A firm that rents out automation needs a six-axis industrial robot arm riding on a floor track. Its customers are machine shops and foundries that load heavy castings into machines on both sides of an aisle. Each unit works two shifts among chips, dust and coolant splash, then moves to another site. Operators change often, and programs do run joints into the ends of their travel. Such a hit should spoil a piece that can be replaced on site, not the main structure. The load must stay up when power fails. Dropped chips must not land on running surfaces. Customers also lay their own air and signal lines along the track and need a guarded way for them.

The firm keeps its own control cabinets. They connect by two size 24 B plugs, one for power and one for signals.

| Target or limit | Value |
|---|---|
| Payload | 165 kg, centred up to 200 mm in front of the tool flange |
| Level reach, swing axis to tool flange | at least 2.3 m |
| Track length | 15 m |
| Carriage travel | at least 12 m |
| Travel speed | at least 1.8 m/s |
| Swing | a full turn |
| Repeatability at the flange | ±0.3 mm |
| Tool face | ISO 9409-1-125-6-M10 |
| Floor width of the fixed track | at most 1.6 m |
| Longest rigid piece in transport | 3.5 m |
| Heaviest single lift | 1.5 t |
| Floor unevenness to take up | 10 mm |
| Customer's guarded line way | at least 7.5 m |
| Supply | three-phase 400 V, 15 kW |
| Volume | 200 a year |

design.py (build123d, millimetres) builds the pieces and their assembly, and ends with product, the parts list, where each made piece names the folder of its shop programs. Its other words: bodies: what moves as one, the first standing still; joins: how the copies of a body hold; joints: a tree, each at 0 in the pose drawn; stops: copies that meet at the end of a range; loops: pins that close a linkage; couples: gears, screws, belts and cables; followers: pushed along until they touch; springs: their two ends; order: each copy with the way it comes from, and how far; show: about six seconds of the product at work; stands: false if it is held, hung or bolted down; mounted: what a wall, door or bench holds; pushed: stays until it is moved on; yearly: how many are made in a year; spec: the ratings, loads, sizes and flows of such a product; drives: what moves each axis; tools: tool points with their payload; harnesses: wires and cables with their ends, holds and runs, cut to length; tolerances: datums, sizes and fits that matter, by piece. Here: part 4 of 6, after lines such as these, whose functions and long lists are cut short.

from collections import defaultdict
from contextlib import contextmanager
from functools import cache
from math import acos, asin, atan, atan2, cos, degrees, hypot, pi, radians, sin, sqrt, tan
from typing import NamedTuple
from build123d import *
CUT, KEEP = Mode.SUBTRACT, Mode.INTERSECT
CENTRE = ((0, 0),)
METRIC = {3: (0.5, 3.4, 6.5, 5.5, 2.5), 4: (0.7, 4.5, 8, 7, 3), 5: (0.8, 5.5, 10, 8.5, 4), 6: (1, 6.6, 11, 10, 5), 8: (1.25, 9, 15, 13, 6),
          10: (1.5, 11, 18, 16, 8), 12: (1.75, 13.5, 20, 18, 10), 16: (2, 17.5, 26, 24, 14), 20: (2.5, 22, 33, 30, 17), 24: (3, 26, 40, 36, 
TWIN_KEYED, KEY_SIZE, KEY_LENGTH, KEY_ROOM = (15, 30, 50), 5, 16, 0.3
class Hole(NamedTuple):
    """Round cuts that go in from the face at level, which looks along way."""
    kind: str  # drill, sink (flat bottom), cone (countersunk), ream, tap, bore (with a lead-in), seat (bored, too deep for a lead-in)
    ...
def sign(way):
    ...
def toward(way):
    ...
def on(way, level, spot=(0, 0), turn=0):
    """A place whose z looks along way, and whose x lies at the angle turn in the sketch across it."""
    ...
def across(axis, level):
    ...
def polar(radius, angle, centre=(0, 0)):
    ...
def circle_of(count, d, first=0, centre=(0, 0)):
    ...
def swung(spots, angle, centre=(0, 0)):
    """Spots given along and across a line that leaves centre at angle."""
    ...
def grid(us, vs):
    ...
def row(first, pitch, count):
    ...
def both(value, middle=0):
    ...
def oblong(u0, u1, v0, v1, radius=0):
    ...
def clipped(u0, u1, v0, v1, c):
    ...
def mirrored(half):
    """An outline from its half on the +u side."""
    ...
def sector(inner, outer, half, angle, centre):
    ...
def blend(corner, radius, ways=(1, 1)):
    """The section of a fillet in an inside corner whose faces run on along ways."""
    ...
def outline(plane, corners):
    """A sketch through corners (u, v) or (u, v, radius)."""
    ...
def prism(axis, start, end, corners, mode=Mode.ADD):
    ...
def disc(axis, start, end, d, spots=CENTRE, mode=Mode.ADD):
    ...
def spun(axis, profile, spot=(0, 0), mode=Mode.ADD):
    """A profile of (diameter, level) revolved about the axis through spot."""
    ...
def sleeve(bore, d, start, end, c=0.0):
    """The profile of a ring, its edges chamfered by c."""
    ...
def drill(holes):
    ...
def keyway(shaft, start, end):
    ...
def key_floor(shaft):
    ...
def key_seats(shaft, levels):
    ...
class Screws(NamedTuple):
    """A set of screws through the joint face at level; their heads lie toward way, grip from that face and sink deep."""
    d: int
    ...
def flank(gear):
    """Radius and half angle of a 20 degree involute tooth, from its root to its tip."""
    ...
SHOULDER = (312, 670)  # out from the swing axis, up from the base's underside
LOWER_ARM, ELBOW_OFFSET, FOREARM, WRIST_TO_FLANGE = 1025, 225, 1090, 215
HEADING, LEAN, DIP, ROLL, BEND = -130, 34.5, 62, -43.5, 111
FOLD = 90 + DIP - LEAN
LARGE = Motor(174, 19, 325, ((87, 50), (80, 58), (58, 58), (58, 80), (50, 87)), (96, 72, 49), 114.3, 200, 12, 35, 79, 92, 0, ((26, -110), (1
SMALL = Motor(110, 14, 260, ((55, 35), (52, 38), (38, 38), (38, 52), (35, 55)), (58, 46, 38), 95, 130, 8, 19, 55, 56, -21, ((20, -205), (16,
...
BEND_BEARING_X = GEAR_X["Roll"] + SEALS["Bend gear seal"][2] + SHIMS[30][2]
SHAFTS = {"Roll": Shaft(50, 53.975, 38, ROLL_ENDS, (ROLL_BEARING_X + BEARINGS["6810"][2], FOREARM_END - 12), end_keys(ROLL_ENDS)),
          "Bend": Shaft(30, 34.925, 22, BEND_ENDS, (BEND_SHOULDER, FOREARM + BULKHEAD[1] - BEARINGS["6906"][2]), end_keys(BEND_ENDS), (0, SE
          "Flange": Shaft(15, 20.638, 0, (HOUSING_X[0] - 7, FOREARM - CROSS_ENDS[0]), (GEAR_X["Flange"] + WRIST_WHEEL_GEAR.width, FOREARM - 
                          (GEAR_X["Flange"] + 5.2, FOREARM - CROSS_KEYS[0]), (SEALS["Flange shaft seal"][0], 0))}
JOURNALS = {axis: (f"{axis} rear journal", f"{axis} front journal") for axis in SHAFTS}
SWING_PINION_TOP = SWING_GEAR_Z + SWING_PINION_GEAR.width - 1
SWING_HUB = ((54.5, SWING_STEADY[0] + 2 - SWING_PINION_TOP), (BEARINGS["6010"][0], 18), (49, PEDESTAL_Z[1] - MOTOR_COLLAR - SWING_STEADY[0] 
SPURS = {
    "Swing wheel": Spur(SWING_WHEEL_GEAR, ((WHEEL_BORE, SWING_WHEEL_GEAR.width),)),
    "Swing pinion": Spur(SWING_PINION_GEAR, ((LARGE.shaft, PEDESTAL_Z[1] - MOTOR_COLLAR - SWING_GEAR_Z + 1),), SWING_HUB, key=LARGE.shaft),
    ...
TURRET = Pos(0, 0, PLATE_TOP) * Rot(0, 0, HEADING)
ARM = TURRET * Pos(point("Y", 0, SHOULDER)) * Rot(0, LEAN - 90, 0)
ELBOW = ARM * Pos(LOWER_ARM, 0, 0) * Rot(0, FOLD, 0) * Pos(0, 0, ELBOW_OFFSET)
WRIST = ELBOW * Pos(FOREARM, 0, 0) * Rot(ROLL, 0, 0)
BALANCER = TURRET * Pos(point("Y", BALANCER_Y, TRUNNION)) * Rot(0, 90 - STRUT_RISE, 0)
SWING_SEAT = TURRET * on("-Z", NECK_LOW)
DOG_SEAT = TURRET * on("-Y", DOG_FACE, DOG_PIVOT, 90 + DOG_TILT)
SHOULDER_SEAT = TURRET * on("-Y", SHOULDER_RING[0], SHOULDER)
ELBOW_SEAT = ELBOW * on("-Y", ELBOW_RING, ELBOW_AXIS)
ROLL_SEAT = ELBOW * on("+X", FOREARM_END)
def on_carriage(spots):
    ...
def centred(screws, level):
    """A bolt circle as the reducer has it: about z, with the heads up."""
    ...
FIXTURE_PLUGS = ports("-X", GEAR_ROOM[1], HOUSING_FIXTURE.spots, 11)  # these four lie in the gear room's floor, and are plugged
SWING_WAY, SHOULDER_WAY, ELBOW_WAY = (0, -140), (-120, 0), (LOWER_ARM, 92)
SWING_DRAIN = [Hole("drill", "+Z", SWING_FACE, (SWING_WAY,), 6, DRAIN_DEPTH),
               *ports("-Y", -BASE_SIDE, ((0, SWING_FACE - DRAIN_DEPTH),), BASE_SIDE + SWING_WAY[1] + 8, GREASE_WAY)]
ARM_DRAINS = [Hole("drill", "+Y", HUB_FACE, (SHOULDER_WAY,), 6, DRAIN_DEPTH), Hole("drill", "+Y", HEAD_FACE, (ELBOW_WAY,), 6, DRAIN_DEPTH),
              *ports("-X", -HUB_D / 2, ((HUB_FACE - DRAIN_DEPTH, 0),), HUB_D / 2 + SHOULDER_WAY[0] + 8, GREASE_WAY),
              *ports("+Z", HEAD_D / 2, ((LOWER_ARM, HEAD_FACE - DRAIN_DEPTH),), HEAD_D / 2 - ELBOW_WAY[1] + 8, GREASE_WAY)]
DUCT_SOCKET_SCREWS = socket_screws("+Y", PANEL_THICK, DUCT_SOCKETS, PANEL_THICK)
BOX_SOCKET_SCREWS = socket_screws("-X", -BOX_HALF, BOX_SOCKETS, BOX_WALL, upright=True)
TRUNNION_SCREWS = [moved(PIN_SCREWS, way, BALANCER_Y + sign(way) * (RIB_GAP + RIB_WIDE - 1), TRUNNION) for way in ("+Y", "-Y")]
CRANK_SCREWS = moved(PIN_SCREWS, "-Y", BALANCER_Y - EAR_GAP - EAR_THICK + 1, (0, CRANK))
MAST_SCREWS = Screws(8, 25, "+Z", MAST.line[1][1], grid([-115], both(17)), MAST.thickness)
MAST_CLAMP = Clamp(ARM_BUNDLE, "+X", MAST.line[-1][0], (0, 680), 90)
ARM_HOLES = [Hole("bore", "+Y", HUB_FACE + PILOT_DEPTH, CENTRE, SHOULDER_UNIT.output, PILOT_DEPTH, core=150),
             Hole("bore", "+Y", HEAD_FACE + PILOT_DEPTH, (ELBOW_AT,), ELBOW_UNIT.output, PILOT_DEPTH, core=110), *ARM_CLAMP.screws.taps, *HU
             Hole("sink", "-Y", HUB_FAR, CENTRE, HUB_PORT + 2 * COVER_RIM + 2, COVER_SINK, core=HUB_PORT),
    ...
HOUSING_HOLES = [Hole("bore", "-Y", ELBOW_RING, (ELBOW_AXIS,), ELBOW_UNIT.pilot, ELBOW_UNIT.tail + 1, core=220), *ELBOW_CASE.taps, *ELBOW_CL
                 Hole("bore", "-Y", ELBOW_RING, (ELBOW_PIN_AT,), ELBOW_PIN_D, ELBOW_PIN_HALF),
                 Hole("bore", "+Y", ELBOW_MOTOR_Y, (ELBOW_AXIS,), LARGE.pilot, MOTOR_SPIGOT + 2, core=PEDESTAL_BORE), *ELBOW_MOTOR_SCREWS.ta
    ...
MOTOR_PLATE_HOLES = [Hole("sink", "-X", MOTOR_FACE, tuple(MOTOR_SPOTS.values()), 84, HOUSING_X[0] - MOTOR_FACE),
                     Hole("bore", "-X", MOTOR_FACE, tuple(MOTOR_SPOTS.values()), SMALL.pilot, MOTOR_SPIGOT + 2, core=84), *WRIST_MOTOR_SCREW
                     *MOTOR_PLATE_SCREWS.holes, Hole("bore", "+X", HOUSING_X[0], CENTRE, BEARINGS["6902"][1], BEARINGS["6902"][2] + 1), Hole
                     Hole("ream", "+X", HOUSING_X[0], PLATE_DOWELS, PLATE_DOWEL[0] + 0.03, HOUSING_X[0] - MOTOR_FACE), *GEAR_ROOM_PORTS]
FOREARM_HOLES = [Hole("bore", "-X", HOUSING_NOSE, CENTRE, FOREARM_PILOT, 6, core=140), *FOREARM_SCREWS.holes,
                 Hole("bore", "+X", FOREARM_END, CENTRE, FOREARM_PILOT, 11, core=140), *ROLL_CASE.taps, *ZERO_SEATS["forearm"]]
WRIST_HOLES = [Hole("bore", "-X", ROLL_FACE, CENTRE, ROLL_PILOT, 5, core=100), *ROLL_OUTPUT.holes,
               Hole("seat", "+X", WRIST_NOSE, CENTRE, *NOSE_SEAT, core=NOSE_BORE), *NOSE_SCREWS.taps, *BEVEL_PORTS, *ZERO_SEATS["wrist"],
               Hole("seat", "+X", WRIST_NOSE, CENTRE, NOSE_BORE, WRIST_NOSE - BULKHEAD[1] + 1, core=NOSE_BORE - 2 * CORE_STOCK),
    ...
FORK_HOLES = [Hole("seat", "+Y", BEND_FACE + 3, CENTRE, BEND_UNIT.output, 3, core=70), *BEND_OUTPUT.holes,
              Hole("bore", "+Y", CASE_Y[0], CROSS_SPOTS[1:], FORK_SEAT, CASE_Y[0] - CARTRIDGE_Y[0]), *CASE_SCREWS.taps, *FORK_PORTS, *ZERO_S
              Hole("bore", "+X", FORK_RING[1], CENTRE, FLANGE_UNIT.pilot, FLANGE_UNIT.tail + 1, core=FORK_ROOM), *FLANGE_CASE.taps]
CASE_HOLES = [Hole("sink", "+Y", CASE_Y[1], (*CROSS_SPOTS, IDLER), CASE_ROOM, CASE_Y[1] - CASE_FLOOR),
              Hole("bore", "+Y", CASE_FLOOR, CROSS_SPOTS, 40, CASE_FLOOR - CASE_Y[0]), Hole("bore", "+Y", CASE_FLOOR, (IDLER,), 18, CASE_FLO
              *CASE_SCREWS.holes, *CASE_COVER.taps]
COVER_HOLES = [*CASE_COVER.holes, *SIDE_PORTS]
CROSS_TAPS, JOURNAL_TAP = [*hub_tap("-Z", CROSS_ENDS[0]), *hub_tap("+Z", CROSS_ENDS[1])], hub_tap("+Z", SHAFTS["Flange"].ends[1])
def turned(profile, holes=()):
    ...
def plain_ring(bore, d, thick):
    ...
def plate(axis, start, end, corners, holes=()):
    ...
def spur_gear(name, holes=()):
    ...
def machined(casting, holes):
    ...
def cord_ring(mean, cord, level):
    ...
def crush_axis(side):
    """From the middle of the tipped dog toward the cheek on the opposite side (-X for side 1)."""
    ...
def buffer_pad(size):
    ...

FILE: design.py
def bush(size):
    return sleeve(size[0], size[1], 0, size[2], 0.4)


def make_rod_bush():
    return turned(bush(ROD_BUSH))


def make_trunnion_bush():
    return turned(bush(PIN_BUSH))


def make_trunnion_pin():
    return turned(TRUNNION_PIN, PIN_SCREWS.holes)


def make_crank_pin():
    return turned(CRANK_PIN, PIN_SCREWS.holes)


def coil_spring(name):
    spring = SPRINGS[name]
    return plain_ring(spring.bore, spring.outer, spring.fitted)


def make_outer_spring():
    return coil_spring("Outer spring")


def make_inner_spring():
    return coil_spring("Inner spring")


def make_core_spring():
    return coil_spring("Core spring")


def make_rod_end():
    (d, wide, ball), (stud, _, _, end) = EYE, EYE_STUD
    with BuildPart() as part:
        disc("Y", *both(wide / 2), d)
        spun("Z", ((0, -end), (stud - 2, -end), (stud, 1 - end), (stud, -d / 2 - 3), (wide - 1, 4 - d / 2), (0, 4 - d / 2)))
        Sphere((ball + RUNNING) / 2, mode=CUT)
    return part.part


JAM_NUT_TAP = [Hole("tap", "+Z", JAM_NUT[1], CENTRE, EYE_STUD[0], JAM_NUT[1], pitch=EYE_STUD[1])]


def make_jam_nut():
    return plate("Z", 0, JAM_NUT[1], circle_of(6, JAM_NUT[0] / cos(pi / 6)), JAM_NUT_TAP)


def make_rod_end_ball():
    with BuildPart() as part:
        Sphere(EYE[2] / 2, rotation=(90, 0, 0))
        disc("Y", *both(BALL_WIDE / 2), 60, mode=KEEP)
        disc("Y", *both(EAR_GAP), PIN_D, mode=CUT)
    return part.part


# ---------------------------------------------------------------- lower arm
ARM_ENDS = (((0, 0), HUB_D, HUB_PORT, 150, HUB_FAR, HUB_FACE), (ELBOW_AT, HEAD_D, HEAD_PORT, 110, HEAD_FAR, HEAD_FACE))


def arm_loft(wall):
    for rows in ARM_LOFTS:
        loft([outline(across("X", x), clipped(far + wall, near - wall, *both(half - wall), ARM_EDGE)) for x, far, near, half in rows])


def lower_arm_core():
    with BuildPart() as part:
        arm_loft(ARM_WALL)
        for spot, d, _, _, far, face in ARM_ENDS:
            disc("Y", far - 80, far + ARM_RIM + 2, d - 6, [spot], CUT)
            disc("Y", face - ARM_WEB - 2, face, d - 6, [spot], CUT)
        prism("Z", *both(HEAD_D / 2), oblong(*BLOCK_BACKING[:2], HEAD_FACE - BLOCK_BACKING[2], HEAD_FACE, 15), CUT)
    return part.part


def lower_arm_casting():
    inner, outer, half, top = ARM_LUG
    with BuildPart() as part:
        arm_loft(0)
        for spot, d, _, _, far, face in ARM_ENDS:
            spun("Y", ((0, far), (d, far, 8), (d, face + PILOT_DEPTH), (0, face + PILOT_DEPTH)), spot)
        for angle in ARM_LUGS:
            prism("Y", HUB_FACE - 16, top, swung(side_view(((inner, half), (outer, half - 4))), angle))
        for middle in both(EAR_GAP + EAR_THICK / 2, BALANCER_Y):
            prism("Y", *both(EAR_THICK / 2, middle), mirrored([(62, 120), (36, CRANK + EAR_RADIUS, EAR_RADIUS)]))
        prism("Y", BELLY, BELLY + ARM_WALL - 2, BELLY_PAD)
        prism("Y", HEAD_FACE - 10, ELBOW_BLOCK_TOP, [(*corner, r) for corner, r in zip(sector(*ELBOW_BLOCK, 180, ELBOW_AT), (0, 8, 8, 0))])
        disc("Y", ARM_CLAMP.level - 14, ARM_CLAMP.level, 70, [ARM_CLAMP.spot])
        add(lower_arm_core(), mode=CUT)
        for spot, d, port, relief, far, face in ARM_ENDS:
            disc("Y", far - 80, far, port + 2 * COVER_RIM + 8, [spot], CUT)
            spun("Y", ((0, far), (port, far), (port, far + ARM_RIM), (d - 2 * ARM_WALL, far + ARM_RIM, 6), (d - 2 * ARM_WALL, face - ARM_WEB, 6), (0, face - ARM_WEB)), spot, CUT)
            disc("Y", face - 6, face + PILOT_DEPTH, relief, [spot], CUT)
        prism("Y", ARM_CLAMP.level - 40, ARM_CLAMP.level + 10, oblong(*ARM_WINDOW, 25), CUT)
    return part.part


def make_lower_arm():
    return machined(lower_arm_casting(), ARM_HOLES)


def make_elbow_buffer():
    return buffer_pad(ELBOW_PAD)


def make_hub_cover():
    return turned(sleeve(GROMMET[1], HUB_PORT + 2 * COVER_RIM, 0, COVER_THICK), centred(HUB_COVER, 0).holes)


def make_head_cover():
    return turned(sleeve(0, HEAD_PORT + 2 * COVER_RIM, 0, COVER_THICK), centred(HEAD_COVER, 0).holes)


def make_grommet():
    bore, neck, d = GROMMET
    return turned(((bore, -4, 3), (d, -4), (d, 0), (neck, 0), (neck, COVER_THICK), (d, COVER_THICK), (d, COVER_THICK + 4), (bore, COVER_THICK + 4, 3)))

# ---------------------------------------------------------------- elbow and forearm
def elbow_housing_casting():
    (rear, front), half, low, inner = HOUSING_X, HOUSING_HALF, HOUSING_LOW, ELBOW_MOTOR_Y - 6
    with BuildPart() as part:
        prism("X", rear, front, oblong(-half, half, low, 0))
        spun("X", ((0, rear), (2 * half - 1, rear), (2 * half - 1, 207), (NOSE_D, front + 1), (NOSE_D, HOUSING_NOSE - 4), (NOSE_D - 8, HOUSING_NOSE), (0, HOUSING_NOSE)))
        for spot in MOTOR_SPOTS.values():
            spun("X", ((0, rear), (BULGE_D, rear), (BULGE_D, BULGE_END, 4), (0, BULGE_END)), spot)
        prism("X", rear, rear + 2, (*MOTOR_PLATE[5:7], (-145, low), (145, low), (145, -120), (10, -120)), CUT)
        disc("Y", ELBOW_RING, inner, ELBOW_UNIT.flange, [ELBOW_AXIS])
        prism("Y", ELBOW_RING, inner, ELBOW_CHEEK)
        prism("Z", low, ELBOW_CHEEK[0][1], blend((rear + 2, inner), CHEEK_FILLET, (-1, 1)))
        prism("Y", ELBOW_MOTOR_Y - 6, ELBOW_MOTOR_Y, clipped(*both(PEDESTAL_HALF, ELBOW_AXIS[0]), *both(PEDESTAL_HALF, ELBOW_AXIS[1]), 10))
        prism("Y", ELBOW_CLAMP.level, ELBOW_CLAMP.level + 22, [(*polar(side, ELBOW_CLAMP.turn, polar(r, ELBOW_CLAMP.turn + 90, ELBOW_CLAMP.spot)), 6)
                                                               for r, side in ((-65, -30), (34, -15), (34, 15), (-65, 30))])
        spun("X", ((0, rear), (GEAR_ROOM[0], rear), (GEAR_ROOM[0], rear + 21), (210, rear + 21, 6), (210, GEAR_ROOM[1], 6), (58, GEAR_ROOM[1]), (58, 200), (210, 200, 6),
                   (210, 234, 6), (140, 240), (140, HOUSING_NOSE), (0, HOUSING_NOSE)), mode=CUT)
        disc("Y", ELBOW_RING, ELBOW_RING + ELBOW_PIN_HALF - CORE_STOCK, ELBOW_PIN_D - 2 * CORE_STOCK, [ELBOW_PIN_AT], CUT)
        for pocket in CHEEK_POCKETS:
            prism("Y", ELBOW_RING, ELBOW_RING + POCKET_DEPTH, pocket, CUT)
        disc("X", rear, GEAR_ROOM[1] - 1, PINION_ROOM, MOTOR_SPOTS.values(), CUT)
        prism("X", rear, front - HOUSING_WALL, oblong(ELBOW_MOTOR_Y + 6, half - HOUSING_WALL, low + HOUSING_WALL, -128, 12), CUT)
        spun("Y", ((0, ELBOW_MOTOR_Y), (PEDESTAL_BORE, ELBOW_MOTOR_Y), (PEDESTAL_BORE, ELBOW_MOTOR_Y - 28), (220, ELBOW_MOTOR_Y - 28, 8), (220, ELBOW_RING),
                   (0, ELBOW_RING)), ELBOW_AXIS, CUT)
    return part.part


def make_elbow_housing():
    return machined(elbow_housing_casting(), HOUSING_HOLES)


def make_elbow_stop_pin():
    return turned(ELBOW_PIN, ELBOW_PIN_TAP)


def make_motor_plate():
    return plate("X", MOTOR_FACE, HOUSING_X[0], MOTOR_PLATE, MOTOR_PLATE_HOLES)


def drive_shaft(axis):
    shaft = SHAFTS[axis]
    return turned(sleeve(shaft.body - 2 * SHAFT_WALL, shaft.body, *shaft.seams))


def shaft_journal(axis, end):
    shaft = SHAFTS[axis]
    with BuildPart() as part:
        spun("Z", shaft.journal(end))
        key_seats(shaft.d, [shaft.keys[end]])
    return part.part


def make_roll_pinion():
    return spur_gear("Roll pinion")


def make_bend_pinion():
    return spur_gear("Bend pinion")


def make_flange_pinion():
    return spur_gear("Flange pinion")


def make_roll_gear():
    return spur_gear("Roll gear")


def make_bend_gear():
    return spur_gear("Bend gear")


def make_flange_gear():
    return spur_gear("Flange gear")


def make_roll_shaft():
    return drive_shaft("Roll")


def make_roll_rear_journal():
    return shaft_journal("Roll", 0)


def make_roll_front_journal():
    return shaft_journal("Roll", 1)


def make_bend_shaft():
    return drive_shaft("Bend")


def make_bend_rear_journal():
    return shaft_journal("Bend", 0)


def make_bend_front_journal():
    return shaft_journal("Bend", 1)


def make_flange_shaft():
    return drive_shaft("Flange")


def make_flange_rear_journal():
    return shaft_journal("Flange", 0)


def make_flange_front_journal():
    return machined(shaft_journal("Flange", 1), JOURNAL_TAP)


def make_gear_shim():
    return plain_ring(*SHIMS[15])


def make_bend_shim():
    return plain_ring(*SHIMS[30])


def make_roll_shim():
    return plain_ring(*SHIMS[50])


def make_hub_washer():
    return plain_ring(*HUB_WASHER)


def forearm_casting():
    with BuildPart() as part:
        spun("X", [*FOREARM_SKIN, *FOREARM_CORE])
    return part.part


def make_forearm():
    return machined(forearm_casting(), FOREARM_HOLES)


def make_pilot_ring():
    return turned(PILOT_RING)


# ---------------------------------------------------------------- wrist
def wrist_housing_casting():
    with BuildPart() as part:
        spun("X", [(0, ROLL_FACE), *WRIST_SKIN, (0, WRIST_NOSE)])
        disc("Y", *WRIST_DISC_Y, WRIST_DISC)
        prism("Y", WRIST_DISC_Y[0] + 3, WRIST_DISC_Y[1] + 12, side_view(WRIST_WEB))
        disc("Y", 0, WRIST_BOSS[1], WRIST_BOSS[0])
        disc("Y", WRIST_DISC_Y[1], -10, 2 * WRIST_NOSE - 0.5)  # closes the room of the bend bevel gear
        disc("Z", -PORT_PAD[1], 0, PORT_PAD[0], [PORT_PAD[2]])
        prism("Y", -NOSE_FLAT - 1.5, WRIST_DISC_Y[1], oblong(WRIST_NOSE, WRIST_DISC / 2 + 1, *both(32)), CUT)
        prism("Z", 0, BARREL_PAD_TOP, oblong(*BARREL_PAD, 3))
        spun("Y", sleeve(WRIST_DISC - 2, BEND_UNIT.flange + 6, WRIST_DISC_Y[0] - 20, WRIST_DISC_Y[0] + 1), mode=CUT)
        nose, floor, room = NOSE_BORE - 2 * CORE_STOCK, RETAINER_SCREWS.level, BEVEL_ROOM[0] - 2 * CORE_STOCK
        spun("X", ((0, ROLL_FACE), (100, ROLL_FACE), (100, -115), (60, -96), (40, BULKHEAD[0]), (40, floor), (nose, floor), (nose, WRIST_NOSE), (0, WRIST_NOSE)), mode=CUT)
        spun("Y", ((0, WRIST_DISC_Y[0]), (room, WRIST_DISC_Y[0]), (room, -20), (46, -10), (46, WRIST_BOSS[1]), (0, WRIST_BOSS[1])), mode=CUT)
    return part.part


def make_wrist_housing():
    return machined(wrist_housing_casting(), WRIST_HOLES)


def make_nose_cap():
    with BuildPart() as part:
        spun("Z", NOSE_CAP)
        spun("Z", sleeve(NOSE_GROOVE[0], NOSE_SEAT[0], *NOSE_GROOVE[1:]), mode=CUT)
        split(bisect_by=across("X", -NOSE_FLAT))
        drill(centred(NOSE_SCREWS, 0).holes)
    return part.part


def make_nose_o_ring():
    return cord_ring(NOSE_SEAT[0] - 0.8 * NOSE_CORD, NOSE_CORD, sum(NOSE_GROOVE[1:]) / 2)


def make_bearing_retainer():
    return turned(sleeve(*RETAINER[:2], 0, RETAINER[2]), centred(RETAINER_SCREWS, 0).holes)


def side_view(half):
    return [*half, *((c[0], -c[1], *c[2:]) for c in reversed(half))]


def wrist_fork_casting():
    with BuildPart() as part:
        disc("Y", *FORK_Y, FORK_D)
        prism("Y", *FORK_Y, side_view([(40, 100), (135, 62), (FORK_RING[1] - 4, 62, 8)]))
        prism("Y", FORK_Y[1], CASE_Y[0] - 3, side_view(FORK_BODY))
        prism("Y", -10, CASE_Y[0], side_view([(87, 31, 6), *FORK_BODY[:-1], (FORK_RING[0] - 5, FORK_BODY[-1][1])]))
        disc("Y", -15, CASE_Y[0], FORK_BOSS, CROSS_SPOTS[1:])
        disc("X", *FORK_RING, FLANGE_UNIT.flange)
        spun("Y", ((0, FORK_Y[1]), (BEND_UNIT.pilot + 8, FORK_Y[1]), (BEND_UNIT.pilot + 8, BEND_FACE + 3), (70, BEND_FACE + 3), (70, BEND_FACE - 2), (0, BEND_FACE - 2)), mode=CUT)
        disc("X", CROSS_SPOTS[1][0], FORK_RING[1], FORK_ROOM, mode=CUT)
        disc("Y", -8, CARTRIDGE_Y[0] + 1, FORK_ROOM + 1, CROSS_SPOTS[1:], CUT)
    return part.part


def make_wrist_fork():
    return machined(wrist_fork_casting(), FORK_HOLES)


def make_tool_flange():
    return turned(TOOL_FLANGE, TOOL_HOLES)


def make_side_case():
    return plate("Y", *CASE_Y, CASE_OUTLINE, CASE_HOLES)


def make_side_cover():
    return plate("Y", CASE_Y[1], CASE_TOP, CASE_OUTLINE, COVER_HOLES)


def make_bevel_cartridge():
    return turned(CARTRIDGE)


def make_fork_cartridge():
    return turned(FORK_CARTRIDGE)


def make_cross_shaft():
    with BuildPart() as part:
        spun("Z", CROSS_SHAFT)
        key_seats(15, CROSS_KEYS)
        drill(CROSS_TAPS)
    return part.part


def make_side_gear():
    return spur_gear("Side gear")


def make_idler_gear():
    return spur_gear("Idler gear")


def make_idler_pin():
    with BuildPart() as part:
        spun("Z", IDLER_PIN)
        spun("Z", sleeve(CLIP_GROOVE[0], 16, *CLIP_GROOVE[1:]), mode=CUT)
    return part.part


def mitre_gear(bevel, recess=0):
    """Straight teeth, from the profile of the equivalent spur gear on the back cone."""
    gear, slope = bevel.gear, sqrt(0.5)
    radius, twin = gear.radius, gear._replace(teeth=gear.teeth / slope)
    side = [((radius + (r - twin.radius) * slope) / (radius - (r - twin.radius) * slope), a / slope) for r, a in flank(twin)]
    tooth = [*((r, -a) for r, a in side), *side[::-1]]
    heel, toe, reach = radius + 1.25 * gear.module * slope, bevel.front, gear.module * slope
    with BuildPart() as part:
        loft([outline(across("Z", z), [polar(r * z, a + middle) for middle in row(0, 360 / gear.teeth, gear.teeth) for r, a in tooth]) for z in (toe, heel)], ruled=True)
        spun("Z", ((0, toe), (2 * (radius + 2 * reach), toe), (2 * (radius + 2 * reach), radius - 2 * reach), (2 * (2 * radius - heel) + 0.4, heel), (0, heel)), mode=KEEP)
        disc("Z", heel, bevel.back, bevel.hub)
        disc("Z", toe + recess, bevel.back, bevel.bore, mode=CUT)
        keyway(bevel.bore, toe + recess, bevel.back)
        if recess:
            disc("Z", toe, toe + recess, BEARINGS["6002"][1] - RING_GRIP, mode=CUT)
            disc("Z", toe, toe + recess - BEARINGS["6002"][2] - 1, BEARINGS["6002"][1] + 2, mode=CUT)
            disc("Z", toe + 4, toe + 7, BEARINGS["6002"][1] + 6, mode=CUT)  # for the claws of a puller
            drill([PINION_LOCK])
    return part.part


def make_bend_bevel_pinion():
    return mitre_gear(BEND_PINION, PINION_SEAT - BEND_PINION.front)


def make_bend_bevel_gear():
    return mitre_gear(BEND_BEVEL)


def make_flange_bevel_gear():
    return mitre_gear(SMALL_BEVEL)


# ---------------------------------------------------------------- standard parts
def make_screw(d, length):
    head, key = METRIC[d][3:]
    with BuildPart() as part:
        spun("Z", ((0, -length), (d - 1, -length), (d, 0.5 - length), (d, 0), (head, 0), (head, 0.9 * d), (head - 0.2 * d, d), (0, d)))
        prism("Z", 0.45 * d, d, circle_of(6, key / cos(pi / 6)), CUT)
    return part.part


def make_countersunk_screw(d, length):
    with BuildPart() as part:
        spun("Z", ((0, -length), (0.8 * d, -length), (d, 0.1 * d - length), (d, -0.62 * d), (2.24 * d, 0), (0, 0)))
        prism("Z", -0.44 * d, 0, circle_of(6, METRIC[max(d - 2, 3)][4] / cos(pi / 6)), CUT)
    return part.part


def make_nut():
    return plate("Z", 0, 10.8, circle_of(6, 18 / cos(pi / 6)), [Hole("drill", "-Z", 0, CENTRE, 12, 10.8)])


def make_washer():
    return plain_ring(*WASHER)


def make_set_screw(d, length):
    with BuildPart() as part:
        spun("Z", ((0, -length), (0.7 * d, -length), (d, 0.15 * d - length), (d, 0), (0, 0)))
        prism("Z", -d / 2, 0, circle_of(6, d / 2 / cos(pi / 6)), CUT)
    return part.part


def make_dowel(d, length):
    return turned(((0, 0), (d - 1, 0), (d, 1), (d, length - 1), (d - 1, length), (0, length)))


def make_grease_plug():
    with BuildPart() as part:
        Cone(4.79, 5.04, 8, align=(Align.CENTER, Align.CENTER, Align.MAX))
        chamfer(part.edges().filter_by(GeomType.CIRCLE), 0.6)
        prism("Z", -4, 0, circle_of(6, 5 / cos(pi / 6)), CUT)
    return part.part


def make_parallel_key():
    return plate("X", *both(KEY_LENGTH / 2), clipped(*both(KEY_SIZE / 2), 0, KEY_SIZE, 0.3))


def make_circlip():
    groove, _, thick, wide, lug = CIRCLIP
    with BuildPart() as part:
        disc("Z", 0, thick, groove + 1.6 * wide, [(0, 0.2 * wide)])
        prism("Z", 0, thick, oblong(*both(5), -groove / 2 - lug + 1, 0, 1))
        disc("Z", 0, thick, groove, mode=CUT)
        prism("Z", 0, thick, oblong(*both(1.6), -groove, 0), CUT)
        disc("Z", 0, thick, 1.7, grid(both(3.3), [-groove / 2 - 1.1]), CUT)
    return part.part


def make_bearing_ring(number, outer):
    bore, d, wide, _ = BEARINGS[number]
    race = bore + (d - bore) / 3 + RUNNING * outer
    gap = RUNNING / 2 * outer
    crest = race + 3
    if number == "6002" and not outer:
        crest, gap = race - 1.5, RUNNING / 2
    track = [(race, 0), (race, wide / 3 - gap), (crest, wide / 3 - gap), (crest, wide / 1.5 + gap), (race, wide / 1.5 + gap), (race, wide)]
    seat = d if outer else bore - RING_GRIP
    return turned([*track, (seat, wide), (seat, 0)])


def make_bearing_ball_set(number):
    bore, d, wide, _ = BEARINGS[number]
    race = bore + (d - bore) / 3
    return turned(sleeve(race - 1.5 + RUNNING, race + 3, wide / 3, wide / 1.5))


# ---------------------------------------------------------------- places, bodies and the order of assembly
PLACES, BODIES, JOINS, ORDER = defaultdict(list), defaultdict(list), [], [[]]
WORLD, HOLDS, EARTHS = Location(), {}, {}
# All screws are set with thread lock; flat joints round the greased gear rooms get liquid gasket
# The wrist is a differential: these bodies also turn when the joints before theirs do, all through the one pair of gears that drives each.
COUPLED = {"roll rotor": (), "bend rotor": ("roll",), "flange shaft": ("bend",), "flange rotor": ("roll", "bend")}


def way_in(frame, way):
    return tuple((Location((0, 0, 0), frame.orientation) * Pos(toward(way))).position)


def copies(piece, body, *places):
    names = [f"{piece}-{len(PLACES[piece]) + k + 1}" for k in range(len(places))]
    PLACES[piece] += places
    BODIES[body] += names
    return names


def step(names, frame, way, travel, **more):
    ORDER[-1].append({"put": list(names), "from": way_in(frame, way), "travel": travel, **more})


def step_along(names, frame, *moves):
    ORDER[-1].append({"put": list(names), "path": [tuple(Vector(way_in(frame, way)) * travel) for way, travel in moves]})


def join(kind, name, *others):
    JOINS.extend([name, other, kind] for other in others)


def put(piece, body, place, way="+Z", travel=100, **joined):
    """One copy, which comes from the side way of its own coordinates."""
    name, = copies(piece, body, place)
    step([name], place, way, travel)
    for kind, others in joined.items():
        join(kind, name, *others)
    return name


def fasten(screws, body, *frames, deep=0, singly=False):
    piece = f"{'Countersunk screw' if screws.flush else 'Screw'} M{screws.d}x{screws.length}"
    names = copies(piece, body, *(f * on(screws.way, screws.seat, spot) for f in frames for spot in screws.spots))
    for lot in zip(names) if singly else [names]:
        step(lot, frames[0], screws.way, screws.length + screws.sink + deep + 2)
    return names


def fasten_sealed(screws, body, frame):
    step(copies(f"Sealing washer M{screws.d}", body, *(frame * on(screws.way, screws.seat, spot) for spot in screws.spots)), frame, screws.way, 10)
    fasten(screws, body, frame)


def bearing(number, place, way, travel, outer, inner, balls=None):
    """outer, inner: the body of that ring and the copy that it is pressed to; a floating ring has none."""
    rings = [copies(f"Bearing {number} {ring} ring", body, place)[0] for ring, (body, *_) in (("outer", outer), ("inner", inner))]
    step(rings + (copies(f"Bearing {number} ball set", balls, place) if balls else []), place, way, travel)
    for ring, (_, *seat) in zip(rings, (outer, inner)):
        join("press", ring, *seat)


def keys(body, shaft, place, d, level, *moves):
    for way in ("+X", "-X"):
        name, = copies("Parallel key", body, place * on(way, sign(way) * key_floor(d), (0, level), 90))
        step_along([name], place, (way, 4), *moves)
        join("press", name, shaft)


def hub_screw(body, face):
    """Draws a gear, whose hub ends at face, onto its shim."""
    put("Hub washer", body, face, "+Z", 10)
    fasten(HUB_SCREW, body, face)


def mitre(piece, bevel, body, shaft, apex):
    put("Gear shim", body, apex * Pos(0, 0, bevel.back), "-Z", 25)
    keys(body, shaft, apex, bevel.bore, bevel.front + STUB_KEY)
    put(piece, body, apex, "-Z", 30)
    hub_screw(body, apex * on("-Z", bevel.front))


def grease_plugs(body, frame, holes):
    for port in (hole for hole in holes if hole.kind == "tap"):
        for spot in port.spots:
            put("Grease plug", body, frame * on(port.way, port.level, spot), "+Z", 10)


def motor(size, place, body, rotor_body, turn=0):
    names = [*copies(f"{size} servo motor", body, place), *copies(f"{size} motor rotor", rotor_body, place * Rot(0, 0, turn))]
    if size == "Small":
        shares = [f"{rotor_body} by {joint}" for joint in COUPLED[rotor_body]]
        for level, share in zip(MOTOR_BEARINGS, [*shares, rotor_body, rotor_body]):
            names += copies("Small motor ball set", share, place * Pos(0, 0, level))
    step(names, place, "-Z", 100)
    return names


def end_screw(piece, size, body, place, screw_length):
    kind, top = SMALL if size == "Small" else LARGE, SPURS[piece].ends[1]
    put(f"{size} end washer", body, place * Pos(0, 0, top), "+Z", 10)
    fasten(Screws(kind.centre[0], screw_length, "+Z", top, CENTRE, kind.washer[1]), body, place)


def sealed(size, place, body):
    """Lays the O-ring in a motor's seat."""
    put(f"{size} motor O-ring", body, place, "-Z", 30)
    return place


def reducer(axis, place, case, output, rotor, turn=0, output_turn=0):
    names = [*copies(f"{axis} reducer case", case, place), *copies(f"{axis} reducer output", output, place * Rot(0, 0, output_turn)),
             *copies(f"{axis} reducer input", rotor, place * Rot(0, 0, turn))]
    step(names, place, "+Z", 150)
    if axis != "Roll":
        put(f"{axis} O-ring", case, place, "-Z", 150)
    return names


@contextmanager
def aside(name):
    """What is put together on the bench before it goes on."""
    ORDER.append([])
    yield ["@" + name]
    steps = ORDER.pop()
    ORDER[-1].append({"group": name, "steps": steps})


def meshing(first, phase, toward_second, second):
    """Where a tooth of the second gear stands, when one of the first stands at phase."""
    return toward_second + 180 + 180 / second.teeth + (toward_second - phase) * first.teeth / second.teeth


def on_rack(gear, spot):
    return on("+Z", 0, spot, -degrees((spot[1] - RACK_START) % (RACK_LONG / RACK_TEETH) / gear.radius))

def lay_bed():
    starts = [Pos(0, y, 0) for y in row(BED_START, SECTION, SECTIONS)]
    sides = [[start, start * Pos(0, SECTION, 0) * Rot(0, 0, 180)] for start in starts]
    for k, (start, pair) in enumerate(zip(starts, sides)):
        feet = [side * Pos(0, y, 0) for side in pair for y in FOOT_YS]
        with aside(f"bed section {k + 1}") as section:
            beams = [put("Beam", "bed", pair[1])]
            spliced = (k > 0, k < SECTIONS - 1)
            near, far = (end * Pos(0, SPLICE_THICK * joint, 0) for end, joint in zip(pair, spliced))
            crosses = [put("Cross member", "bed", place, weld=beams) for place in (near, start * Pos(0, (SECTION - BEAM) / 2, 0), far)]
            beams.append(put("Beam", "bed", start, "-X", weld=crosses))
            pads = [put("Splice pad", "bed", end * Pos(x, 0, 0), "-Y", weld=[cross]) for end, cross, joint in zip(pair, crosses[::2], spliced) if joint for x in both(POST_X)]
            put("Rack seat", "bed", start, "-X", weld=beams[1:])
            for side, beam in zip(pair, beams):
                seat = put("Rail seat", "bed", side, weld=[beam])
                put("Deck channel", "bed", side, weld=[seat])
                for y in FOOT_YS:
                    foot = put("Foot", "bed", side * Pos(0, y, 0), "-Z", 20, weld=[beam])
                    put("Gusset", "bed", side * Pos(0, y, 0), "+X", weld=[beam, foot])
            for side, beam in zip(pair, beams[::-1]):  # on the beams' inner faces, clear of the pinion
                for y in LUG_YS:
                    put("Lifting lug", "bed", side * Pos(-2 * BEAM_X, y, 0), "+X", weld=[beam])
            prop = put("Deck prop", "bed", start * Pos(0, SECTION / 2, 0), weld=crosses[1:2])
            put("Deck bar", "bed", start * Pos(0, SECTION / 2, 0), weld=[prop])
            put("Deck bulkhead", "bed", start * Pos(0, SECTION / 2, 0), "+Y", weld=[prop])
            if k in (0, SECTIONS - 1):
                end, cross = (pair[1], crosses[2]) if k else (pair[0], crosses[0])
                for x, beam in zip(both(BEAM_X), beams if k else beams[::-1]):
                    put("Beam cap", "bed", end * Pos(x, SAWN[0] - CAP_THICK, BEAM_Z), "-Y", weld=[beam])
                for x in both(POST_X + (POST_WIDE + CHOCK[0]) / 2 + 0.5):
                    put("Post chock", "bed", end * Pos(x, 0, 0), "-Y", weld=[cross])
                for x in both(POST_X):
                    put("Post tie", "bed", end * Pos(x, 0, 0), weld=[cross])
            step(copies("Floor pad", "bed", *feet), WORLD, "-Z", 20)
            step(copies("Levelling screw", "bed", *(f * on("+Z", PAD_THICK + LEVELLER_LENGTH, LEVELLER) for f in feet)), WORLD, "+Z", 45)
            fasten(FOOT_SCREW, "bed", *feet)
            if k:
                for x, pad in zip(both(POST_X), pads):
                    put("Splice dowel", "bed", start * on("-Y", SPLICE_DOWEL[1] / 2, (x, SPLICE_DOWEL_Z)), "+Z", 30, press=[pad])
        step_along(section, WORLD, ("+Y", 30), ("+Z", 400))
        if k:
            step(copies("Nut", "bed", *(start * on("-Y", -SPLICE.grip, spot) for spot in SPLICE.spots)), WORLD, "-Y", BEAM)
            fasten(SPLICE, "bed", start, deep=BEAM, singly=True)
    racks = [Pos(0, y, 0) for y in row(RACK_START, RACK_LONG, RACKS)]
    for rack in racks:
        put("Rack cover", "bed", rack, glue=[put("Rack", "bed", rack, "-X")])
    fasten(RACK_OWN_SCREWS, "bed", *racks)
    for end, turn in ((sides[0][0], 0), (sides[-1][1], 180)):
        for piece, y in zip(("Short end rail", *["Profile rail"] * (SECTIONS - 1), "Long end rail"), row(RAIL_STAGGER - SECTION, SECTION, SECTIONS + 1)):
            put(piece, "bed", end * Pos(0, y, 0))
        fasten(SEAT_SCREWS, "bed", *(end * Pos(0, y, 0) for y in row(0, SECTION, SECTIONS)))
        step(copies("Runner block", "carriage", *(Pos(0, y, 0) * Rot(0, 0, turn) for y in SADDLE_YS[turn])), WORLD, "-Y", SECTION)
    for turn, ys in SADDLE_YS.items():
        for y in ys[::-1] if turn else ys:
            place = Pos(0, y, 0) * Rot(0, 0, turn)
            put("Saddle", "carriage", place, "+Z", 150)
            fasten(BLOCK_SCREWS, "carriage", place)
            if not turn and y == ys[-1]:
                place *= Pos(2 * RAIL_X, 0, 0) * Rot(0, 0, 180)
            beside = (("+X", 10), ("+Z", 20), ("+Y", 100), ("+X", 35)) if turn else ()
            step_along(copies("Rail oiler" if turn else "Block oiler", "carriage", place), place, ("+Y", 22), *beside, ("+Z", 120))
            fasten(OILER_SCREWS, "carriage", place)
    for end in (sides[0][0], sides[-1][1]):
        step(copies("Stop post", "bed", *(end * Pos(x, 0, 0) for x in both(POST_X))), end, "-Y", 100)
        fasten(POST_SCREWS, "bed", end, deep=BEAM, singly=True)
        fasten(TIE_SCREW, "bed", *(end * Pos(x, 0, 0) for x in both(POST_X)))
    for k, start in enumerate(starts[:-1]):
        with aside(f"deck {k + 1}") as length:
            cover = put("Deck cover", "bed", start)
            for x in (0, -sum(DECK_STRIP[:2])):
                put("Deck strip", "bed", start * Pos(x, 0, 0), "-Z", weld=[cover])
        step(length, start, *(("+Z", 150) if k else ("+Y", SECTION)))
    put("Deck cover", "bed", starts[-1], "+Z", 150)
    fasten(DECK_SCREWS, "bed", *starts)
    # The flaps are glued to the channels alone, so that the saddles can push them outward at the end of the buffers' stroke
    for n, side in enumerate(sides[-1], 2 * SECTIONS - 1):
        put("Rail end flap", "bed", starts[-1] * Pos((side * Pos(END_CAP[0], 0)).position.X, SAWN[1], 0), "+Y", glue=[f"Deck channel-{n}"])
    for end in (sides[0][0], sides[-1][1]):
        step(copies("Hydraulic buffer", "bed", *(end * on("+Y", 0, (x, BUFFER_Z)) for x in both(POST_X))), end, "+Y", 40)


def build_carriage():
    deck = put("Carriage plate", "carriage", WORLD)
    for screws in PLATE_SCREWS:
        fasten(screws, "carriage", WORLD)
    put("Zero peg", "carriage", on("+Z", PEG_LOW, PEG), press=[deck])
    for spot in on_carriage(BASE_DOWELS):
        put("Base dowel", "carriage", on("+Z", PLATE_TOP - BASE_DOWEL[1] / 2, spot), press=[deck])
    still, turning = Pos(*DRIVE), on_rack(TRACK_GEAR, DRIVE)
    with aside("track drive") as drive:
        mount = put("Drive plate", "carriage", WORLD)
        for y in JACK_YS:
            put("Jack block", "carriage", Pos(0, y, 0), weld=[mount])
        step([*copies("Gearbox case", "carriage", still), *copies("Gearbox output", "track pinion", turning), *copies("Gearbox input", "track rotor", still)], WORLD, "+Z", 220)
        fasten(GEARBOX_SCREWS, "carriage", still)
        put("Track pinion", "track pinion", turning * Pos(0, 0, RACK_Z), "-Z")
        fasten(PINION_SCREWS, "track pinion", turning * Pos(0, 0, RACK_Z))
        step([*copies("Felt pinion axle", "carriage", Pos(*FELT)), *copies("Felt pinion", "felt pinion", on_rack(FELT_GEAR, FELT) * Pos(0, 0, RACK_Z))], WORLD, "-Z", 60)
        put("Pinion guard", "carriage", WORLD, "-Z", 250)
        fasten(GUARD_SCREWS, "carriage", WORLD)
    step(drive, WORLD, "-X", 200)
    step(copies("Washer", "carriage", *(on("+Z", PLATE_TOP, spot) for spot in DRIVE_SCREWS.spots)), WORLD, "+Z", 10)
    fasten(DRIVE_SCREWS, "carriage", WORLD)
    fasten(JACK_SCREWS, "carriage", WORLD)
    motor("Track", on("-Z", GEARBOX_TOP, DRIVE, 90), "carriage", "track rotor", 90)
    fasten(TRACK_MOTOR_SCREWS, "carriage", still)
    put("Oil pump", "carriage", on("+Z", PLATE_TOP, PUMP))
    fasten(PUMP_SCREWS, "carriage", on("+Z", PLATE_TOP, PUMP))


def lay_chain():
    for k, y in enumerate(row(TRAY_START, SECTION, SECTIONS)):
        with aside(f"tray {k + 1}") as length:
            tray = put("Chain tray", "bed", Pos(0, y, 0))
            for at in BEARER_YS:
                put("Tray bearer", "bed", Pos(0, y + at, 0), "-Z", 20, weld=[tray])
            if k >= SECTIONS - GLIDES:
                put("Glide deck", "bed", Pos(0, y, 0), weld=[tray])
            for cam in CAM_YS:
                if y < cam < y + SECTION:
                    put("Switch cam", "bed", Pos(0, cam, 0), "+X", 20, weld=[tray])
            if y < CHAIN_ANCHOR < y + SECTION:
                put("Chain anchor", "bed", WORLD, weld=[tray])
            if k < DUCTS:
                duct = put("Side duct", "bed", Pos(0, y, 0), "-X", weld=[f"Tray bearer-{len(BEARER_YS) * k + n + 1}" for n in range(len(BEARER_YS))])
            if k == 0:
                put("Duct end", "bed", Pos(0, y + DUCT.start - CAP_THICK, 0), "-Y", weld=[duct])
            if k == DUCTS - 1:
                bulkhead = put("Duct bulkhead", "bed", Pos(0, DUCT_END, 0), "+Y", 300, weld=[duct])
                wall = put("Duct wall", "bed", Pos(0, DUCT_END, 0), "+Y", 300, weld=[duct, bulkhead])
                put("Socket panel", "bed", Pos(0, DUCT_END, 0), "+Y", weld=[duct, wall])
        step_along(length, WORLD, ("+Y", 20), ("-X", 400))
    fasten(BEARER_SCREWS, "bed", *(Pos(0, y, 0) for y in row(BED_START, SECTION, SECTIONS)), deep=95)
    for piece, spot in zip(SOCKETS, DUCT_SOCKETS):
        put(piece, "bed", on("+Y", DUCT_END + PANEL_THICK, spot), "+Z", 40)
    fasten(DUCT_SOCKET_SCREWS, "bed", Pos(0, DUCT_END, 0))
    EARTHS["panel"], = fasten(PANEL_EARTH, "bed", Pos(0, DUCT_END, 0))
    put("Window grommet", "bed", PLACES["Chain tray"][DUCTS - 1], "+X", 20)
    for place in PLACES["Side duct"]:
        for y in DUCT_WINDOW_YS:
            put("Window grommet", "bed", place * Pos(DUCT_X[0] - TRAY_X[0], y, 0), "-X", 20)
    for piece, (_, spot) in GLANDS.items():
        place = on("-Y", DUCT_END - TERMINAL_LONG, spot)
        HOLDS[piece.lower()] = {"by": put(piece, "bed", place, "+Z", 30), "at": (place * Pos(0, 0, CAP_THICK / 2)).position, "along": (0, 1, 0)}
    for place, piece in zip(PLACES["Side duct"], [*["Mouth strip"] * (DUCTS - 1), "Short mouth strip"]):
        step_along(copies(piece, "bed", place), WORLD, ("+X", 50), ("+Z", 200))
    fasten(MOUTH_SCREWS, "bed", *PLACES["Side duct"])
    # The chain is one piece, unrolled into its tray, with one end on the bed and the other on the carriage
    ORDER[-1].append({"put": [*copies("Chain lower run", "bed", WORLD), *copies("Chain upper run", "carriage", WORLD)], "in_place": "threaded"})
    fasten(ANCHOR_SCREWS, "bed", WORLD)
    with aside("chain bracket") as bracket:
        trough = put("Chain bracket", "carriage", WORLD)
        cheek = put("Bracket cheek", "carriage", WORLD, weld=[trough])
        put("Chain hood", "carriage", WORLD, weld=[trough, cheek])
        put("Bracket hanger", "carriage", WORLD, "+X", weld=[trough])
        step(copies("Overtravel switch", "carriage", *(on("+Z", SWITCH_LOW, spot) for spot in SWITCHES)), WORLD, "-Z", 40)
    step_along(bracket, WORLD, ("+Y", 150), ("+Z", 300))
    fasten(HANGER_SCREWS, "carriage", WORLD, deep=280)
    fasten(HEAD_SCREWS, "carriage", WORLD, deep=50, singly=True)


def clamp(piece, body, frame, where, *moves):
    name, = copies(piece, body, frame * where.place)
    step_along([name], frame, (where.way, 20), *moves)
    fasten(where.screws, body, frame)
    return {"by": name, "at": (frame * where.place * Pos(0, 0, CLAMPS[where.bore][2] / 2)).position, "along": way_in(frame * where.place, "+X")}


def build_swing():
    with aside("swing unit") as unit:
        turret = put("Turret", "turret", TURRET)
        put("Shaft seal", "turret", TURRET * Pos(0, 0, TURRET_ROOM[1] + 1), "-Z", 150, press=[turret])
        with aside("swing reducer") as gearing:
            reducer("Swing", SWING_SEAT, "turret", "carriage", "swing wheel")
            put("Swing wheel", "swing wheel", TURRET * Pos(0, 0, SWING_GEAR_Z))
            fasten(WHEEL_SCREWS, "swing wheel", TURRET * Pos(0, 0, SWING_GEAR_Z))
        step(gearing, TURRET, "-Z", 120)
        fasten(SWING_CASE, "turret", TURRET)
        put("Tube O-ring", "carriage", TURRET, "-Z", 20, press=["Swing reducer output-1"])
        put("Drain O-ring", "carriage", TURRET * on("-Z", SWING_FACE, SWING_WAY), "+Z", 10, press=["Swing reducer output-1"])
        put("Base", "carriage", TURRET, "-Z")
        fasten(SWING_OUTPUT, "carriage", TURRET)
        grease_plugs("carriage", TURRET, SWING_DRAIN)
        put("Cable tube", "carriage", TURRET, "-Z", 400)
        fasten(TUBE_SCREWS, "carriage", TURRET)
        for way, level in (("+Z", TUBE_TOP), ("-Z", TUBE_SCREWS.seat)):
            put("Tube liner", "carriage", TURRET * on(way, level), "+Z", 20, press=["Cable tube-1"])
        for side in (1, -1):
            mouth = TURRET * crush_axis(side) * Pos(0, 0, DOG_WIDE / 2 + SWING_PAD[0])
            put("Swing buffer", "carriage", mouth, "-Z", 20, press=[put("Crush tube", "carriage", mouth, "-Z", 20, glue=["Base-1"])])
        put("Swing dog", "swing dog", DOG_SEAT, "+Z", 50)
        put("Dog pin", "carriage", DOG_SEAT, glue=["Base-1"])
        put("Large end washer", "carriage", DOG_SEAT * on("-Z", DOG_PIN_SCREW.level), "+Z", 20)
        fasten(DOG_PIN_SCREW, "carriage", DOG_SEAT)
    step(unit, WORLD, "+Z", 400)
    fasten(BASE_SCREWS, "carriage", TURRET, singly=True)
    put("Connector box", "carriage", TURRET, "+Y")
    fasten(BOX_SCREWS, "carriage", TURRET)
    for piece, spot in zip(SOCKETS, BOX_SOCKETS):
        put(piece, "carriage", TURRET * on("-X", -BOX_HALF, spot, 90), "+Z", 40)
    fasten(BOX_SOCKET_SCREWS, "carriage", TURRET)
    EARTHS["box"], = fasten(BOX_EARTH, "carriage", TURRET, deep=30)
    HOLDS["box"] = clamp("Swing cable clamp", "carriage", TURRET, BOX_CLAMP, ("+Y", 50), ("+Z", 200))
    put("Balancer cradle", "turret", TURRET)
    fasten(CRADLE_SCREWS, "turret", TURRET)
    put("Cable mast", "turret", TURRET)
    fasten(MAST_SCREWS, "turret", TURRET)
    HOLDS["mast"] = clamp("Swing cable clamp", "turret", TURRET, MAST_CLAMP)
    HOLDS["cradle"] = clamp("Arm cable clamp", "turret", TURRET, CRADLE_CLAMP)
    phase = meshing(SWING_WHEEL_GEAR, 0, 90, SWING_PINION_GEAR)
    seat = sealed("Large", TURRET * on("-Z", PEDESTAL_Z[1], SWING_MOTOR, 180), "turret")
    with aside("swing motor") as drive:
        motor("Large", seat, "turret", "swing rotor", 180 - phase)
        place = TURRET * on("-Z", SWING_PINION_TOP, SWING_MOTOR, phase)
        with aside("swing pinion") as pinion:
            gear = put("Swing pinion", "swing rotor", place)
            bearing("6010", place * on("-Z", -SWING_HUB[0][1]), "+Z", 120, ("turret",), ("swing rotor", gear))
        step(pinion, place, "+Z", 100)
        end_screw("Swing pinion", "Large", "swing rotor", place, 110)
    step(drive, WORLD, "+Z", 400)
    fasten(SWING_MOTOR_SCREWS, "turret", TURRET)


def build_shoulder():
    with aside("shoulder reducer") as unit:
        reducer("Shoulder", SHOULDER_SEAT, "turret", "lower arm", "shoulder rotor", 180, 90 - LEAN)
    step(unit, TURRET, "-Y", 160)
    fasten(SHOULDER_CASE, "turret", TURRET)
    boss, ((tip, narrow), (heel, wide), *_) = TURRET * on("-Y", LUG_Y[0], SHOULDER, STOP_ANGLE), STOP_WEDGE
    for spot in STOP_DOWELS:
        put("Stop dowel", "turret", boss * Pos(*spot, -STOP_DOWEL[1] / 2), "+Z", 40, press=["Turret-1"])
    with aside("shoulder stop") as wedge:
        stop = put("Shoulder stop", "turret", boss, weld=[put("Stop foot", "turret", boss)])
    step(wedge, boss, "+Z", 100)
    fasten(STOP_SCREWS, "turret", boss)
    for side in (1, -1):
        flank_place = boss * Pos(tip, side * narrow, STOP_BAR) * Rot(0, 0, side * degrees(atan2(wide - narrow, heel - tip)))
        put("Shoulder buffer", "turret", flank_place * Pos(10, side * STOP_PAD[2] / 2, 1), "+Z", 60, glue=[stop])
    put("Drain O-ring", "lower arm", ARM * on("-Y", HUB_FACE, SHOULDER_WAY), "+Z", 10, press=["Shoulder reducer output-1"])
    with aside("lower arm") as link:
        put("Lower arm", "lower arm", ARM)
        grease_plugs("lower arm", ARM, ARM_DRAINS)
    step(link, ARM, "-Y", 40)
    fasten(SHOULDER_OUTPUT, "lower arm", ARM)
    for side in (1, -1):
        flank_place = ARM * on("-Y", ELBOW_BLOCK_TOP, ELBOW_AT, 180 + side * ELBOW_BLOCK[2])
        put("Elbow buffer", "lower arm", flank_place * Pos(ELBOW_PAD_START, side * ELBOW_PAD[2] / 2), "-Z", 40, glue=["Lower arm-1"])
    motor("Large", sealed("Large", TURRET * on("-Y", UPRIGHT_Y[1], SHOULDER, 180), "turret"), "turret", "shoulder rotor")
    fasten(SHOULDER_MOTOR_SCREWS, "turret", TURRET)
    HOLDS["hub"] = clamp("Arm cable clamp", "lower arm", ARM, HUB_CLAMP)
    HOLDS["arm"] = clamp("Conduit holder", "lower arm", ARM, ARM_CLAMP)
    foot, eye = BALANCER * Pos(0, 0, ROD_FOOT), BALANCER * Pos(0, 0, STRUT)
    # The balancer is closed under a press; a split sleeve between can and eye keeps its rod out until both ends are pinned
    with aside("balancer") as balancer:
        can = put("Balancer can", "balancer can", BALANCER)
        put("Rod bush", "balancer can", BALANCER * Pos(0, 0, CAN_ENDS[1] - ROD_BUSH[2]), press=[can])
        for way in ("+Y", "-Y"):
            put("Trunnion bush", "balancer can", BALANCER * on(way, sign(way) * (CAN_BOSS[1] - PIN_BUSH[2])), press=[can])
        for spring in SPRINGS:
            put(spring, "balancer can", BALANCER * on("-Z", SPRING_HEAD), "+Z", 520)
        put("Balancer rod", "balancer rod", foot, "-Z", 720)
        put("Spring plate", "balancer rod", foot, "-Z", 120)
        fasten(PISTON_SCREW, "balancer rod", foot)
        with aside("rod end") as end:
            step([*copies("Rod end", "balancer rod", eye), *copies("Rod end ball", "lower arm", eye)], eye, "+Z", 50)
            put("Jam nut", "balancer rod", eye * Pos(0, 0, -EYE_NECK), "-Z", 60)
        step(end, eye, "+Z", 50)
        put("Balancer cover", "balancer can", BALANCER, "-Z")
        fasten(CAN_SCREWS, "balancer can", BALANCER)
    step(balancer, BALANCER, "-Z", 700)
    for screws in TRUNNION_SCREWS:
        put("Trunnion pin", "turret", TURRET * on(screws.way, screws.level, TRUNNION), "+Z", 60)
        fasten(screws, "turret", TURRET)
    put("Crank pin", "lower arm", ARM * on("-Y", CRANK_SCREWS.level, (0, CRANK)))
    fasten(CRANK_SCREWS, "lower arm", ARM)


def build_elbow():
    with aside("elbow") as elbow:
        housing = put("Elbow housing", "forearm", ELBOW)
        put("Elbow stop pin", "forearm", ELBOW * on("-Y", ELBOW_RING, ELBOW_PIN_AT), press=[housing])
        for spot in PLATE_DOWELS:
            put("Plate dowel", "forearm", ELBOW * on("-X", HOUSING_X[0] + PLATE_DOWEL[1] / 2, spot), "+Z", 15, press=[housing])
        with aside("elbow reducer") as unit:
            reducer("Elbow", ELBOW_SEAT, "forearm", "lower arm", "elbow rotor", 270, FOLD)
        step(unit, ELBOW, "-Y", 120)
        fasten(ELBOW_CASE, "forearm", ELBOW)
        put("Drain O-ring", "lower arm", ARM * on("-Y", HEAD_FACE, ELBOW_WAY), "+Z", 10, press=["Elbow reducer output-1"])
        motor("Large", sealed("Large", ELBOW * on("-Y", ELBOW_MOTOR_Y, ELBOW_AXIS, 270), "forearm"), "forearm", "elbow rotor")
        fasten(ELBOW_MOTOR_SCREWS, "forearm", ELBOW)
        HOLDS["elbow"] = clamp("Conduit holder", "forearm", ELBOW, ELBOW_CLAMP)
    step(elbow, ELBOW, "+Y", 100)
    fasten(ELBOW_OUTPUT, "lower arm", ARM)
    put("Pilot ring", "forearm", ELBOW * on("+X", HOUSING_NOSE), press=[housing])
    put("Forearm", "forearm", ELBOW, "+X")
    fasten(FOREARM_SCREWS, "forearm", ELBOW, singly=True)
    reducer("Roll", ROLL_SEAT, "forearm", "wrist", "roll shaft", SHAFT_PHASE["Roll"], ROLL)
    fasten(ROLL_CASE, "forearm", ELBOW)
    put("Wrist housing", "wrist", WRIST, "+X")
    fasten(ROLL_OUTPUT, "wrist", WRIST, singly=True)


def fit_shafts():
    # A bearing that goes into a seat and onto a shaft at once is driven by both rings.
    places = {axis: ELBOW * on("+X", 0, turn=phase) for axis, phase in SHAFT_PHASE.items()}

    def welded_shaft(axis):
        body = f"{axis.lower()} shaft"
        tube = put(f"{axis} shaft", body, places[axis])
        return [(body, put(piece, body, places[axis], way, 20, weld=[tube])) for piece, way in zip(JOURNALS[axis], ("-Z", "+Z"))]

    def fit_key(axis, end, *moves):
        keys(f"{axis.lower()} shaft", f"{JOURNALS[axis][end]}-1", places[axis], SHAFTS[axis].d, SHAFTS[axis].keys[end], *moves)

    def fit_gear(axis):
        fit_key(axis, 0, ("-Z", 100))
        put(f"{axis} gear", f"{axis.lower()} shaft", places[axis] * Pos(0, 0, GEAR_X[axis]), "-Z", press=[f"{JOURNALS[axis][0]}-1"])

    grease_plugs("forearm", ELBOW, FIXTURE_PLUGS)
    with aside("roll shaft") as spindle:
        rear, front = welded_shaft("Roll")
        fit_key("Roll", 1)
    step(spindle, ELBOW, "-X", FOREARM)
    bearing("6810", places["Roll"] * Pos(0, 0, ROLL_BEARING_X), "-Z", 110, ("forearm", "Elbow housing-1"), rear)
    put("Roll shim", "roll shaft", places["Roll"] * on("-Z", ROLL_BEARING_X))
    put("Roll gear seal", "forearm", ELBOW * on("+X", GEAR_ROOM[1] + 1), "-Z", press=["Elbow housing-1"])
    fit_gear("Roll")
    with aside("bend shaft") as spindle:
        rear, front = welded_shaft("Bend")
        put("Bend shaft seal", "wrist", WRIST * on("-X", BULKHEAD[1] - BEARINGS["6906"][2]), "-Z", 50, press=["Wrist housing-1"])
        bearing("6906", WRIST * on("-X", BULKHEAD[1]), "-Z", 40, ("wrist", "Wrist housing-1"), front)
        put("Bend shim", "bend shaft", WRIST * on("+X", BULKHEAD[1]), "+Z", 40)
        fit_key("Bend", 1)
    step(spindle, ELBOW, "+X", FOREARM)
    put("Bearing retainer", "wrist", WRIST * on("+X", BULKHEAD[1]), "+Z", 120)
    fasten(RETAINER_SCREWS, "wrist", WRIST, deep=110)
    apex = WRIST * on("-X", 0, turn=180)
    pinion = put("Bend bevel pinion", "bend shaft", apex, "-Z", 110)
    put("Set screw", "bend shaft", apex * on(PINION_LOCK.way, PINION_LOCK.level, *PINION_LOCK.spots), "+Z", 40)
    bearing("6006", places["Bend"] * Pos(0, 0, BEND_BEARING_X), "-Z", 80, ("roll shaft", "Roll gear-1"), rear)
    put("Bend shim", "bend shaft", places["Bend"] * on("-Z", BEND_BEARING_X))
    put("Bend gear seal", "roll shaft", ELBOW * on("+X", GEAR_X["Roll"]), "-Z", 70, press=["Roll gear-1"])
    fit_gear("Bend")
    with aside("flange shaft") as spindle:
        rear, front = welded_shaft("Flange")
        bearing("6002", WRIST * on("+X", -PINION_SEAT), "+Z", 40, ("bend shaft", pinion), front, "flange shaft by bend")
        mitre("Flange bevel gear", SMALL_BEVEL, *front, WRIST * on("-X", 0))
    step(spindle, ELBOW, "+X", FOREARM)
    put("Flange shaft seal", "bend shaft", ELBOW * on("+X", GEAR_X["Bend"] + SPURS["Bend gear"].ends[0]), "-Z", 50, press=["Bend gear-1"])
    fit_gear("Flange")
    put("Gear shim", "flange shaft", places["Flange"] * Pos(0, 0, HOUSING_X[0]), "-Z", 20)
    bearing("6902", places["Flange"] * on("-Z", HOUSING_X[0]), "+Z", 20, ("forearm",), rear)
